**Hand-over after the visit to a group of teaching and water-testing laboratories**

They need a 500 mL Erlenmeyer flask with a screw cap, for mixing, storing and sterilising solutions. Their present flasks have loose stoppers, which leak when carried. We expect 30,000 a year, at a middle price.

What they asked for:

- 500 mL with at least 50 mL of space above it. Volume marks every 100 mL from 200 to 500, true within 5%.
- It must fit their 105 mm shaker clamps.
- Neck and cap must both interchange with GL 32 ware: round thread, 4 mm pitch, one start, right hand. Neck: crests 31.30 to 32.00 mm, core 28.60 to 29.30. Cap: root 32.15 to 32.55, crests 29.45 to 29.85.
- A 12 mm electrode and a 6 mm sampling tube go in side by side.
- Steriliser shelves leave 210 mm of height. Empty mass with cap: 220 g at most.
- Capped, it must not tip over on a 15 degree slope, empty or full.
- Hand swirling, 30 mm circles twice a second, must not throw 500 mL into the neck.
- No leak upside down. Strong users tighten to 2.8 N m.
- The cap comes off within four turns and vents within one.
- Steam at 121 °C with the cap loosened, week after week, and the contents must stay clearly visible. It also meets 70% ethanol and dilute bleach, and hot flasks get rinsed in water 80 K cooler.
- Whatever wears must be replaceable without tools.

It is not for pressure or vacuum.

We have the usual resources of a laboratory-ware maker: plastics moulders, turning and milling shops, rubber and cork suppliers, lampworkers, pressing and blowing lines, annealing ovens, grinding, printing and decal firing.

**Design reasoning**

**Fitting 500 mL between a clamp and a shelf**

Two diameters are given: 105 mm at the clamp and a GL 32 neck. The height limit is 210 mm with the cap on. What I can choose is the slope between them. At a half-angle of 25 degrees the cone reaches a 34 mm neck about 96 mm above the bench, and the body holds only about 410 mL below the neck. At 12 degrees the neck starts near 185 mm; with 45 mm of neck above it, the rim is at 230 mm and misses the shelf. I take 17 degrees. The cone then meets the neck at about 135 mm, the rim is at 180 mm, and the capped flask is 185.5 mm tall, including a small gate pip on the cap.

The body must be clear, and stay clear through repeated steam. Polypropylene is cloudy, and polycarbonate degrades in steam. Polymethylpentene is clear and bears the heat, but it scratches sooner under a brush. Glass suits the use, and the 80 K rinse decides which glass: borosilicate 3.3 expands about a third as much as soda-lime, so the same shock stresses it far less.

The wall is 1.6 mm in the cone. At 2.5 mm, the cone's 25,700 mm² would gain 23 cm³, or 52 g, and the empty flask would be near 247 g against 220 allowed. The heel thickens from 1.6 mm to a 2.5 mm base. Its outside radius is 16 mm, which avoids a sharp inside corner and lets the glass spread evenly in the mould. The middle of the base is pushed up by 1 mm, so the flask stands on a ring about 70 to 73 mm across and cannot rock on a bulge.

**A neck that takes other people's caps**

The thread is GL 32 x 4, drawn as a plain 32 mm cylinder with the thread called up on it. It runs from 161 to 176 mm above the bench. Above it is a plain lip, 28 mm across, which is under the smallest cap crest of 29.45 mm, so the rim passes through any GL 32 cap. The bore is 22 mm. The electrode and tube need 18 mm side by side, and the lip keeps 3 mm of glass. Its edges are fire-polished to a 1.2 mm radius.

Below the thread the neck draws in to a 27 mm waist, then widens over a shoulder to a short 34 mm cylinder, where the hand lifts the flask.

**Sealing on a rim that is never quite flat**

A blown and polished rim varies. A lip moulded into the cap would save a piece, but it is stiff, must suit every maker's GL 32 rim, and takes the whole cap with it when it wears. I use a separate silicone disc, 3 mm thick, under the cap's roof. Tight, the rim sinks 0.5 mm into it, which is 17%. At that depth the rounded rim touches a band about 2.5 mm wide. A ring would also seal, but a full disc keeps the sample off the cap.

The gasket is the only stop. The skirt stays clear of the shoulder, and about 3.1 mm of travel remains before the cone under the cap's seat would meet the top of the glass thread, more than the 2.5 mm of silicone left above the rim. The squeezed silicone keeps the flanks loaded. The lead angle is atan(4 / (π × 30.4)) = 2.4 degrees, against a friction angle of about 11, so the cap does not unwind.

The cap's thread overlaps the neck's by 12 mm, so it parts after three turns. The gasket leaves the rim after 0.5 / 4 of a turn, or 45 degrees. Gas then escapes along the thread, where the GL 32 limits leave 0.15 to 1.25 mm of play on diameter.

The gasket must stay in the cap without glue. Its seat is squeezed between two numbers: wider than the 28 mm lip, which can enter it when the cap is overtightened, and smaller than the cap thread's 29.45 mm crests, for a moulding reason below. I make it 29.2 mm and cut the disc at 29.8, so it grips by 0.6 mm on diameter. The seat is only 2 mm deep, so the disc stands 1 mm out of it and also meets rims that are too wide for the seat.

**The cap and its unscrewing core**

The cap is polypropylene, which bears 121 °C, ethanol and bleach. At 30,000 a year an injection mould pays. Forcing the cap off a fixed core would stretch the thread crests by about 2.7 mm in 29.6, or 9%, too much for a thread that must stay in limits. So the core unscrews. Everything on the core beyond the thread must pass the crests, hence the 29.2 mm seat. Twelve blind notches in the mouth's face, 3 mm along the rim, 1.3 mm wide and 1.5 mm deep, let the stripper plate hold the cap while the core turns.

The cap is 27 mm tall without its pip and 37 mm over the ribs at the top, with 1.5 degrees of draft. Thirty-six upright ribs, 0.5 mm high, give the fingers grip and release along the pull. The skirt between them is 2.2 to 2.5 mm over the plain 32 mm bore. A 40 mm band stiffens the mouth, which tapers from 34 mm down to the thread and levels the cap before the threads meet. A half-round groove in the roof's corner takes the gasket's square edge, so the disc lies flat.

**Blowing, marking and cutting**

I could fuse a threaded tube to a blown body, but that adds a hand joint to every flask. At this volume I blow the flask in one piece: the thread forms in a split neck ring, then the body is blown in its final mould, the rim is fire-polished and the glass annealed.

The scale is screen printed in enamel and fired. A ground groove would last too, but in a 1.6 mm wall it would start cracks. The ticks stand 30, 45.5, 65.5 and 94 mm above the bench, and the printing jig locates from the base. The same screen prints a warning to the right of the scale, in letters 4 mm high: "To heat, cap loose till cool". The film is drawn 0.1 mm thick, more than it will be.

The gasket is cut from 3 mm silicone sheet on a steel-rule die. The sheet is the only bought stock with a size that matters.

Assembly is short. Print and check the flask, press the gasket up through the cap's thread until it lies on the roof, then set the cap level and screw it down.

**Against the brief**

- **Volume:** met. It holds about 573 mL to the brim, 73 mL over 500.
- **Marks:** met on nominal walls, at about 200, 298, 396 and 489 mL. The top tick is 2.2% low. Moulded flasks must be checked by weighing water, and the ticks moved if the walls run thick.
- **Clamp:** met as drawn, 105 mm. Blown bodies vary, so the spread that the clamps accept must be measured and set as the limits for the body.
- **GL 32 both ways:** the threads meet it by their call-up; gauge the first pieces. Other makers' rims are to be tested in the cap, since one as wide as the largest core, 29.30 mm, could catch the edge of the 29.2 mm seat. If the disc lay flush with that edge, a square rim of this width would stop about 0.05 mm short of it and leak. Standing 1 mm out, the disc is squeezed by about 0.95 mm first, more than the 0.5 mm under our own rim, whose seal is itself still to be tested. Its grip in the 2 mm deep seat is to be tested.
- **Electrode and tube:** met, 18 mm in 22.
- **Height:** met, 185.5 mm, or 189.5 mm with the cap loosened by one turn for the steriliser.
- **Mass:** met on nominal walls, about 82 cm³ × 2.23 = 183 g of glass plus 11 g of closure, near 195 g. Walls 0.3 mm thicker all over would add about 27 g and bring it to 222 g, over the limit, so the first flasks must be weighed and the charge of glass cut if they run heavy.
- **Slope:** met. At 15 degrees the centre of mass may be 36.5 / tan 15° = 136 mm up. Empty and capped it is near 67 mm, and 500 mL of liquid stays below 110 mm even at that tilt.
- **Swirling:** the sideways pull is (4π)² × 15 / 9810 = 0.24 g, so the surface climbs about 6 mm at the wall, with some 25 mm of cone left above it. Splashing is to be tested.
- **Leak upside down:** to be tested. The head is only about 0.02 bar.
- **Tightening:** to be tested. If the thread took all of the 2.8 N m, the axial load would be 2800 / (15.2 × tan 13.4°) = 770 N. Taken as a clamped plate, the 2.0 mm of roof left at the groove then sees 6 × 770 / 4π × (1 − (12.5 / 14.6)²) / 2.0² = 25 MPa, near polypropylene's yield of about 30. Friction at the gasket takes a good share of the torque, but the sum leaves out creep and the groove's notch effect, and this is the cap's weak spot. The roof must be made thicker, and the cap then tested, before release; the shelf leaves the height for it.
- **Turns and venting:** met. The cap is free after three turns and vents after an eighth of one. Even if hard tightening could squeeze away the 2.5 mm of silicone left, it would be about 3.6 turns and 0.75.
- **Steam, clarity, ethanol and bleach:** suitable materials; repeated cycles to be tested.
- **80 K rinse:** to be tested.
- **Replacing what wears:** the gasket is meant to be picked out by hand; the force is to be tested.
- **Price:** not costed; it needs quotes for the flask, the cap, the gasket and the moulds.

The nearly flat base is the price of a stable flask. As a clamped plate it sees 0.75 × 0.1 × (36.5 / 2.5)² = 16 MPa per bar, against about 7 MPa that I allow in glass. The cap must therefore stay loose in the steriliser until the flask has cooled. Someone will forget, and a burst scalds and cuts, so the enamel print on the flask carries the warning. It makes forgetting less likely, but the danger remains, and I can't leave it at that. The cap needs a vent that opens by itself, in both directions, below the 7 / 16 = 0.4 bar that the base can take. It isn't in the model yet, and must be designed and tested before release.

design.py (build123d, millimetres) builds the pieces and their assembly, and ends with product, the parts list, where each made piece names the folder of its shop programs. Its other words: bodies: what moves as one, the first standing still; joins: how the copies of a body hold; joints: a tree, each at 0 in the pose drawn; holds_by: the pair that keeps a setting, or hand, or load; stops: copies that meet at the end of a range; order: each copy with the way it comes from, and how far; show: about six seconds of the product at work; comes_out: pulls right out; yearly: how many are made in a year; spec: the ratings, loads, sizes and flows of such a product; lead: screwed in along its way.

FILE: design.py
import math

from build123d import *


# Thread of neck and cap: GL 32 x 4, DIN 168-1, one start, right hand
THREAD_D, THREAD_CORE_D, PITCH = 32, 29, 4
TURNS = 3  # from sealed to free

# Flask
BODY_D, HEEL_R, CONE_ANGLE = 105, 16, 17
FLASK_H = 180  # to the rim
WALL, BASE = 1.6, 2.5  # the heel thickens from the cone's wall to the base's
PUNT_H, PUNT_D, FOOT_D, PUNT_BLEND_R = 1, 44, 64, 60  # base pushed up inside its standing ring
NECK_D, NECK_TOP_Z, NECK_BLEND_R = 34, 145, 30
SHOULDER_D, SHOULDER_Z, SHOULDER_R = 31, 152, 3
WAIST_D, WAIST_Z, WAIST_R = 26.5, 155, 3
BORE_D, BORE_BLEND_R = 22, 8
LIP_D, LIP_H, RIM_R = 28, 2, 1.2  # plain lip with a fire-polished rim
THREAD_L, RUN_OUT, RUN_OUT_R = 15, 2, 1.5

# Volume scale: heights of the 200, 300, 400 and 500 mL ticks; angles run from the front toward the left
# It is printed in enamel and fired onto the unbroken wall, since a groove would start cracks
TICKS_Z = (30, 45.5, 65.5, 94)
TICK_W, SPINE_W = 1, 0.8
SCALE_ANGLE, TICK_ARC = 34, 10
ENAMEL_T = 0.1  # drawn thicker than the fired film

# Warning, printed with the scale; its letters are 3 x 5 dots, with one octal digit for each row from the top
WARNING = ("TO HEAT", "CAP LOOSE", "TILL COOL")
WARNING_Z, DOT = 80, 0.8  # height of the top row
LETTERS = {"A": "75755", "C": "74447", "E": "74747", "H": "55755", "I": "72227",
           "L": "44447", "O": "75557", "P": "75744", "S": "74717", "T": "72222"}

# Gasket
GASKET_D, GASKET_T = 29.8, 3  # pressed into the cap's seat, which is 2% smaller
GASKET_OUT = 1  # stands out of the seat, to meet rims that are wider than the seat
SQUEEZE = 0.5  # between rim and roof with the cap tight; the rim is drawn so far into the uncompressed disc

# Cap
CAP_D, CAP_H, CAP_DRAFT = 37, 27, 1.5  # over the ribs, at the top
BAND_D, BAND_H, BAND_EDGE_R = 40, 4.5, 0.3
RIBS, RIB_H, RIB_R, RIB_ROOT_R = 36, 0.5, 0.7, 0.5
PIP_D, PIP_H = 3, 0.5
ROOF = 2.5
SEAT_D = 29.2  # plain, and smaller than the GL 32 cap thread's crests (29.45 to 29.85), so that the core unscrews freely
RELIEF_R = 0.5  # half-round groove in the seat's corner, which takes the gasket's edge
MOUTH_D = 34  # tapers to the thread as its lead-in
NOTCHES, NOTCH_W, NOTCH_L, NOTCH_H = 12, 1.3, 3, 1.5  # in the mouth's face; they hold the cap as the core turns
NOTCH_R, NOTCH_DRAFT = 0.3, 3

ON_BASE = (Align.CENTER, Align.CENTER, Align.MIN)
TAN_CONE = math.tan(math.radians(CONE_ANGLE))
THREAD_TOP = FLASK_H - LIP_H - RUN_OUT
THREAD_END = THREAD_TOP - THREAD_L
ROOF_Z = CAP_H - ROOF
GASKET_Z = ROOF_Z - GASKET_T
SEAT_Z = GASKET_Z + GASKET_OUT
CAP_Z = FLASK_H - SQUEEZE - GASKET_Z
CAP_THREAD_START = THREAD_TOP - CAP_Z - TURNS * PITCH
CAP_THREAD_TOP = SEAT_Z - (THREAD_D - SEAT_D) / 2  # above it the helical groove runs out into the seat, drawn as a cone

NECK_THREAD = {"male": True, "d": THREAD_D, "pitch": PITCH, "from": [0, 0, THREAD_TOP], "to": [0, 0, THREAD_END]}
CAP_THREAD = {"male": False, "d": THREAD_D, "pitch": PITCH, "from": [0, 0, CAP_THREAD_START], "to": [0, 0, CAP_THREAD_TOP]}


def cone_radius(z, inset=0):
    """Radius of the cone at height z, inset under its outer face."""
    return BODY_D / 2 - HEEL_R + (HEEL_R - inset) / math.cos(math.radians(CONE_ANGLE)) - (z - HEEL_R) * TAN_CONE


def body_corners(inset, floor):
    """Corners (r, z, blend radius) of base, heel, cone and neck; the cone is inset under the outer face, the base raised by floor."""
    neck = NECK_D / 2 - inset
    return [
        (0, PUNT_H + floor),
        (PUNT_D / 2, PUNT_H + floor, PUNT_BLEND_R),
        (FOOT_D / 2, floor, PUNT_BLEND_R),
        (cone_radius(floor, inset), floor, HEEL_R - inset),
        (neck, (cone_radius(0, inset) - neck) / TAN_CONE, NECK_BLEND_R + inset),
    ]


# The flask's two faces, each from the middle of the base to the top of the rim
RIM = ((LIP_D + BORE_D) / 4, FLASK_H)
OUTSIDE = body_corners(0, 0) + [
    (NECK_D / 2, NECK_TOP_Z, NECK_BLEND_R),
    (SHOULDER_D / 2, SHOULDER_Z, SHOULDER_R),
    (WAIST_D / 2, WAIST_Z, WAIST_R),
    (THREAD_CORE_D / 2, THREAD_END - (THREAD_D - THREAD_CORE_D) / 2, WAIST_R),
    (THREAD_D / 2, THREAD_END),  # GL 32 neck
    (THREAD_D / 2, THREAD_TOP),
    (LIP_D / 2, FLASK_H - LIP_H, RUN_OUT_R),
    (LIP_D / 2, FLASK_H, RIM_R),
    RIM,
]
INSIDE = body_corners(WALL, BASE) + [
    (NECK_D / 2 - WALL, NECK_TOP_Z, BORE_BLEND_R),
    (BORE_D / 2, WAIST_Z, BORE_BLEND_R),
    (BORE_D / 2, FLASK_H, RIM_R),
    RIM,
]


def section(corners):
    """Half section through the corners (r, z) or (r, z, blend radius)."""
    with BuildSketch() as sketch:
        Polygon(*[c[:2] for c in corners], align=None)
        for r, z, radius in (c for c in corners if len(c) == 3):
            fillet(sketch.vertices().sort_by_distance((r, z, 0))[0], radius)
    return sketch.sketch


def warning_dots():
    """Centres (x, z) of the warning's dots, each line centred on the flask's front."""
    return [
        (DOT * (4 * i + column + 1 - 2 * len(line)), WARNING_Z - DOT * (7 * n + row))
        for n, line in enumerate(WARNING)
        for i, letter in enumerate(line)
        for row, digit in enumerate(LETTERS.get(letter, ""))
        for column in range(3)
        if int(digit) & (4 >> column)
    ]


def make_flask():
    # The scale's upright line and ticks, and the warning: a film of enamel on the cone
    with BuildPart() as marks:
        with BuildSketch(Plane.XZ.rotated((0, 0, -SCALE_ANGLE))):
            with Locations((0, (TICKS_Z[0] + TICKS_Z[-1]) / 2)):
                Rectangle(SPINE_W, TICKS_Z[-1] - TICKS_Z[0] + TICK_W)
            for z in TICKS_Z:
                with Locations((0, z)):
                    Rectangle(cone_radius(z) * math.sin(math.radians(TICK_ARC)), TICK_W, align=(Align.MAX, Align.CENTER))
        extrude(amount=BODY_D / 2)
        with BuildSketch(Plane.XZ.offset(BODY_D / 4)):
            with Locations(*warning_dots()):
                Rectangle(DOT, DOT)
        extrude(amount=BODY_D / 4)
        for inset, mode in ((-ENAMEL_T, Mode.INTERSECT), (WALL / 2, Mode.SUBTRACT)):
            Cone(cone_radius(0, inset), cone_radius(NECK_TOP_Z, inset), NECK_TOP_Z, align=ON_BASE, mode=mode)
    with BuildPart() as flask:
        with BuildSketch(Plane.XZ):
            add(section(OUTSIDE[:-1] + INSIDE[-2::-1]))
        revolve(axis=Axis.Z)
        add(marks.part)
    return flask.part


def cap_room():
    """Half section of the cap's inside: mouth, GL 32 cap thread, gasket seat and its relief"""
    with BuildSketch() as room:
        Polygon((0, 0), (MOUTH_D / 2, 0), (THREAD_D / 2, CAP_THREAD_START), (THREAD_D / 2, CAP_THREAD_TOP),
                (SEAT_D / 2, SEAT_Z), (SEAT_D / 2, ROOF_Z), (0, ROOF_Z), align=None)
        with Locations((SEAT_D / 2 - RELIEF_R, ROOF_Z)):
            Circle(RELIEF_R)
    return room.sketch


def make_cap():
    with BuildPart() as cap:
        # Ribbed skirt and roof
        for z in (BAND_H, CAP_H):
            crest = CAP_D / 2 + (CAP_H - z) * math.tan(math.radians(CAP_DRAFT))
            with BuildSketch(Plane.XY.offset(z)) as grip:
                Circle(crest - RIB_H)
                with PolarLocations(crest - RIB_R, RIBS):
                    Circle(RIB_R)
                fillet([v for v in grip.vertices() if math.hypot(v.X, v.Y) < crest - RIB_H / 2], RIB_ROOT_R)
        loft(ruled=True)
        # Band
        with BuildSketch():
            Circle(BAND_D / 2)
        extrude(amount=BAND_H, taper=CAP_DRAFT)
        fillet(cap.edges().filter_by_position(Axis.Z, BAND_H - 0.1, BAND_H + 0.1), BAND_EDGE_R)
        # Gate pip
        with Locations((0, 0, CAP_H)):
            Cone(PIP_D / 2, (PIP_D - PIP_H) / 2, PIP_H, align=ON_BASE)
        # Notches in the mouth
        with BuildSketch():
            with PolarLocations((MOUTH_D + BAND_D) / 4, NOTCHES):
                Rectangle(NOTCH_W, NOTCH_L)
        extrude(amount=NOTCH_H, taper=NOTCH_DRAFT, mode=Mode.SUBTRACT)
        fillet(cap.edges().filter_by(GeomType.LINE).filter_by_position(Axis.Z, NOTCH_R, NOTCH_H + 0.1), NOTCH_R)
        # Inside
        with BuildSketch(Plane.XZ):
            add(cap_room())
        revolve(axis=Axis.Z, mode=Mode.SUBTRACT)
    return cap.part


def make_gasket():
    with BuildPart() as gasket:
        with BuildSketch():
            Circle(GASKET_D / 2)
        extrude(amount=GASKET_T)
    return gasket.part


if __name__ == "__main__":
    assembly = Compound(children=[
        Location((0, 0, 0)) * make_flask(),  # Flask-1
        Location((0, 0, CAP_Z)) * make_cap(),  # Cap-1
        Location((0, 0, CAP_Z + GASKET_Z)) * make_gasket(),  # Gasket-1
    ])

# The cap's turn in degrees: tight at 0, the gasket leaves the rim at VENTS, the threads part at FREE and the cap comes off
VENTS, FREE = 360 * SQUEEZE / PITCH, 360 * TURNS
RISE, LIFT = TURNS * PITCH, 15  # on the thread, and then straight up until the cap's mouth is clear of the rim
CLOSING, OPENING, RUNNING = 1800, 900, 20  # N mm
CLOSURE, EMPTY, FULL = 0.11, 1.9, 6.7  # weights in N: cap with gasket, capped flask, open flask with 500 mL of water
SWIRL_D, SWIRL_HZ = 30, 2
SWIRL = round(FULL * math.hypot(1, (2 * math.pi * SWIRL_HZ) ** 2 * SWIRL_D / 2 / 9810), 1)  # N: the weight and the pull toward the circle's centre
NECK = {"grip": "Flask-1", "at": [NECK_D / 2, 0, NECK_TOP_Z - 5], "source": "worked"}
RIBBED = {"grip": "Cap-1", "at": [CAP_D / 2, 0, CAP_Z + CAP_H / 2], "hold": "Flask-1", "source": "worked"}
TWIST = {"joint": "cap", **RIBBED, "by": [["Gasket-1", "Flask-1"], ["Cap-1", "Flask-1"]]}

product = {
    "name": "Erlenmeyer flask with screw cap, 500 mL",
    "yearly": 30000,
    "pieces": {
        "Flask": {"folder": "flask", "material": "borosilicate glass 3.3", "finish": "clear", "threads": [NECK_THREAD]},
        "Cap": {"folder": "cap", "material": "PP", "finish": "#0c57a8 plastic", "threads": [CAP_THREAD]},
        "Gasket": {"folder": "gasket", "material": "silicone", "finish": "white rubber"},
    },
    "bodies": {"flask": ["Flask-1"], "cap": ["Cap-1", "Gasket-1"]},
    "joins": [["Gasket-1", "Cap-1", "press"]],
    "joints": [{"name": "cap", "type": "screw", "on": "flask", "moves": "cap", "at": [0, 0, FLASK_H], "axis": [0, 0, 1], "pitch": PITCH,
                "range": [0, FREE], "comes_out": True, "holds_by": ["Gasket-1", "Flask-1"]}],
    # The gasket is a soft stop: the hand's torque sets the squeeze, and the silicone would be used up before cap and glass met
    "stops": [{"joint": "cap", "at": 0, "between": ["Gasket-1", "Flask-1"]}],
    "order": [
        {"put": ["Flask-1"]},
        {"group": "closure", "steps": [{"put": ["Cap-1"]}, {"put": ["Gasket-1"], "from": [0, 0, -1], "travel": CAP_H}]},
        {"put": ["@closure"], "path": [[0, 0, RISE], [0, 0, LIFT]], "lead": PITCH, "at": [0, 0, FLASK_H]},
    ],
    "show": [{"move": {"cap": FREE}, "seconds": 3}, {"move": {"cap": 0}, "seconds": 3}],
    "spec": {
        "size": [BODY_D, BODY_D, CAP_Z + CAP_H + PIP_H],
        "grams": 195,  # empty
        "mates": [["Flask-1", "GL32 neck"], ["Cap-1", "GL32 cap"]],
        "wetted": ["Flask-1", "Gasket-1"],
        "meets": ["water", "ethanol", "bleach", "autoclave"],  # with the cap loose: it is no pressure or vacuum vessel
        "range_c": [0, 121],
        "loads": [{"joint": "cap", "newton_metres": 2.8}],  # the most that a cap of this size is tightened to
        "flows": [{"of": "water", "bar": 0.02, "in": [0, 0, THREAD_END], "out": [THREAD_D / 2, 0, CAP_Z + 1],  # its own head, upside down
                   "open": {"cap": FREE}, "shut": {"cap": 0}}],
        "acts": [
            {"act": "lift", "mate": "bench", **NECK, "by": ["weight"], "curve": [[0, 0], [1, EMPTY], [100, EMPTY]]},
            {"act": "screw cap open", **TWIST, "from": 0, "to": FREE, "curve": [[0, OPENING], [VENTS, RUNNING], [FREE, RUNNING]]},
            {"act": "lift the cap off", "mate": "GL32 neck", **RIBBED, "by": ["weight"], "curve": [[0, CLOSURE], [LIFT, CLOSURE]]},
            # Once round the circle in mm, and the hand's whole force
            {"act": "swirl", "mate": "liquid", **NECK, "by": ["weight", "liquid"], "curve": [[0, SWIRL], [round(math.pi * SWIRL_D), SWIRL]]},
            # Tilt in degrees, and the wrist's moment about the grip in N mm; 500 mL runs out between 73 and 105 degrees
            {"act": "pour", "mate": "beaker", **NECK, "by": ["weight", "liquid"],
             "curve": [[0, 0], [30, 310], [60, 530], [73, 570], [90, 310], [105, 140]]},
            {"act": "set the cap on", "mate": "GL32 neck", **RIBBED, "by": ["weight"], "curve": [[LIFT, -CLOSURE], [0, -CLOSURE]]},
            {"act": "screw cap close", **TWIST, "from": FREE, "to": 0, "curve": [[FREE, RUNNING], [VENTS, RUNNING], [0, CLOSING]]},
            {"act": "loosen the screw cap one turn for the autoclave", **TWIST, "from": 0, "to": 360,
             "curve": [[0, OPENING], [VENTS, RUNNING], [360, RUNNING]]},
        ],
    },
}
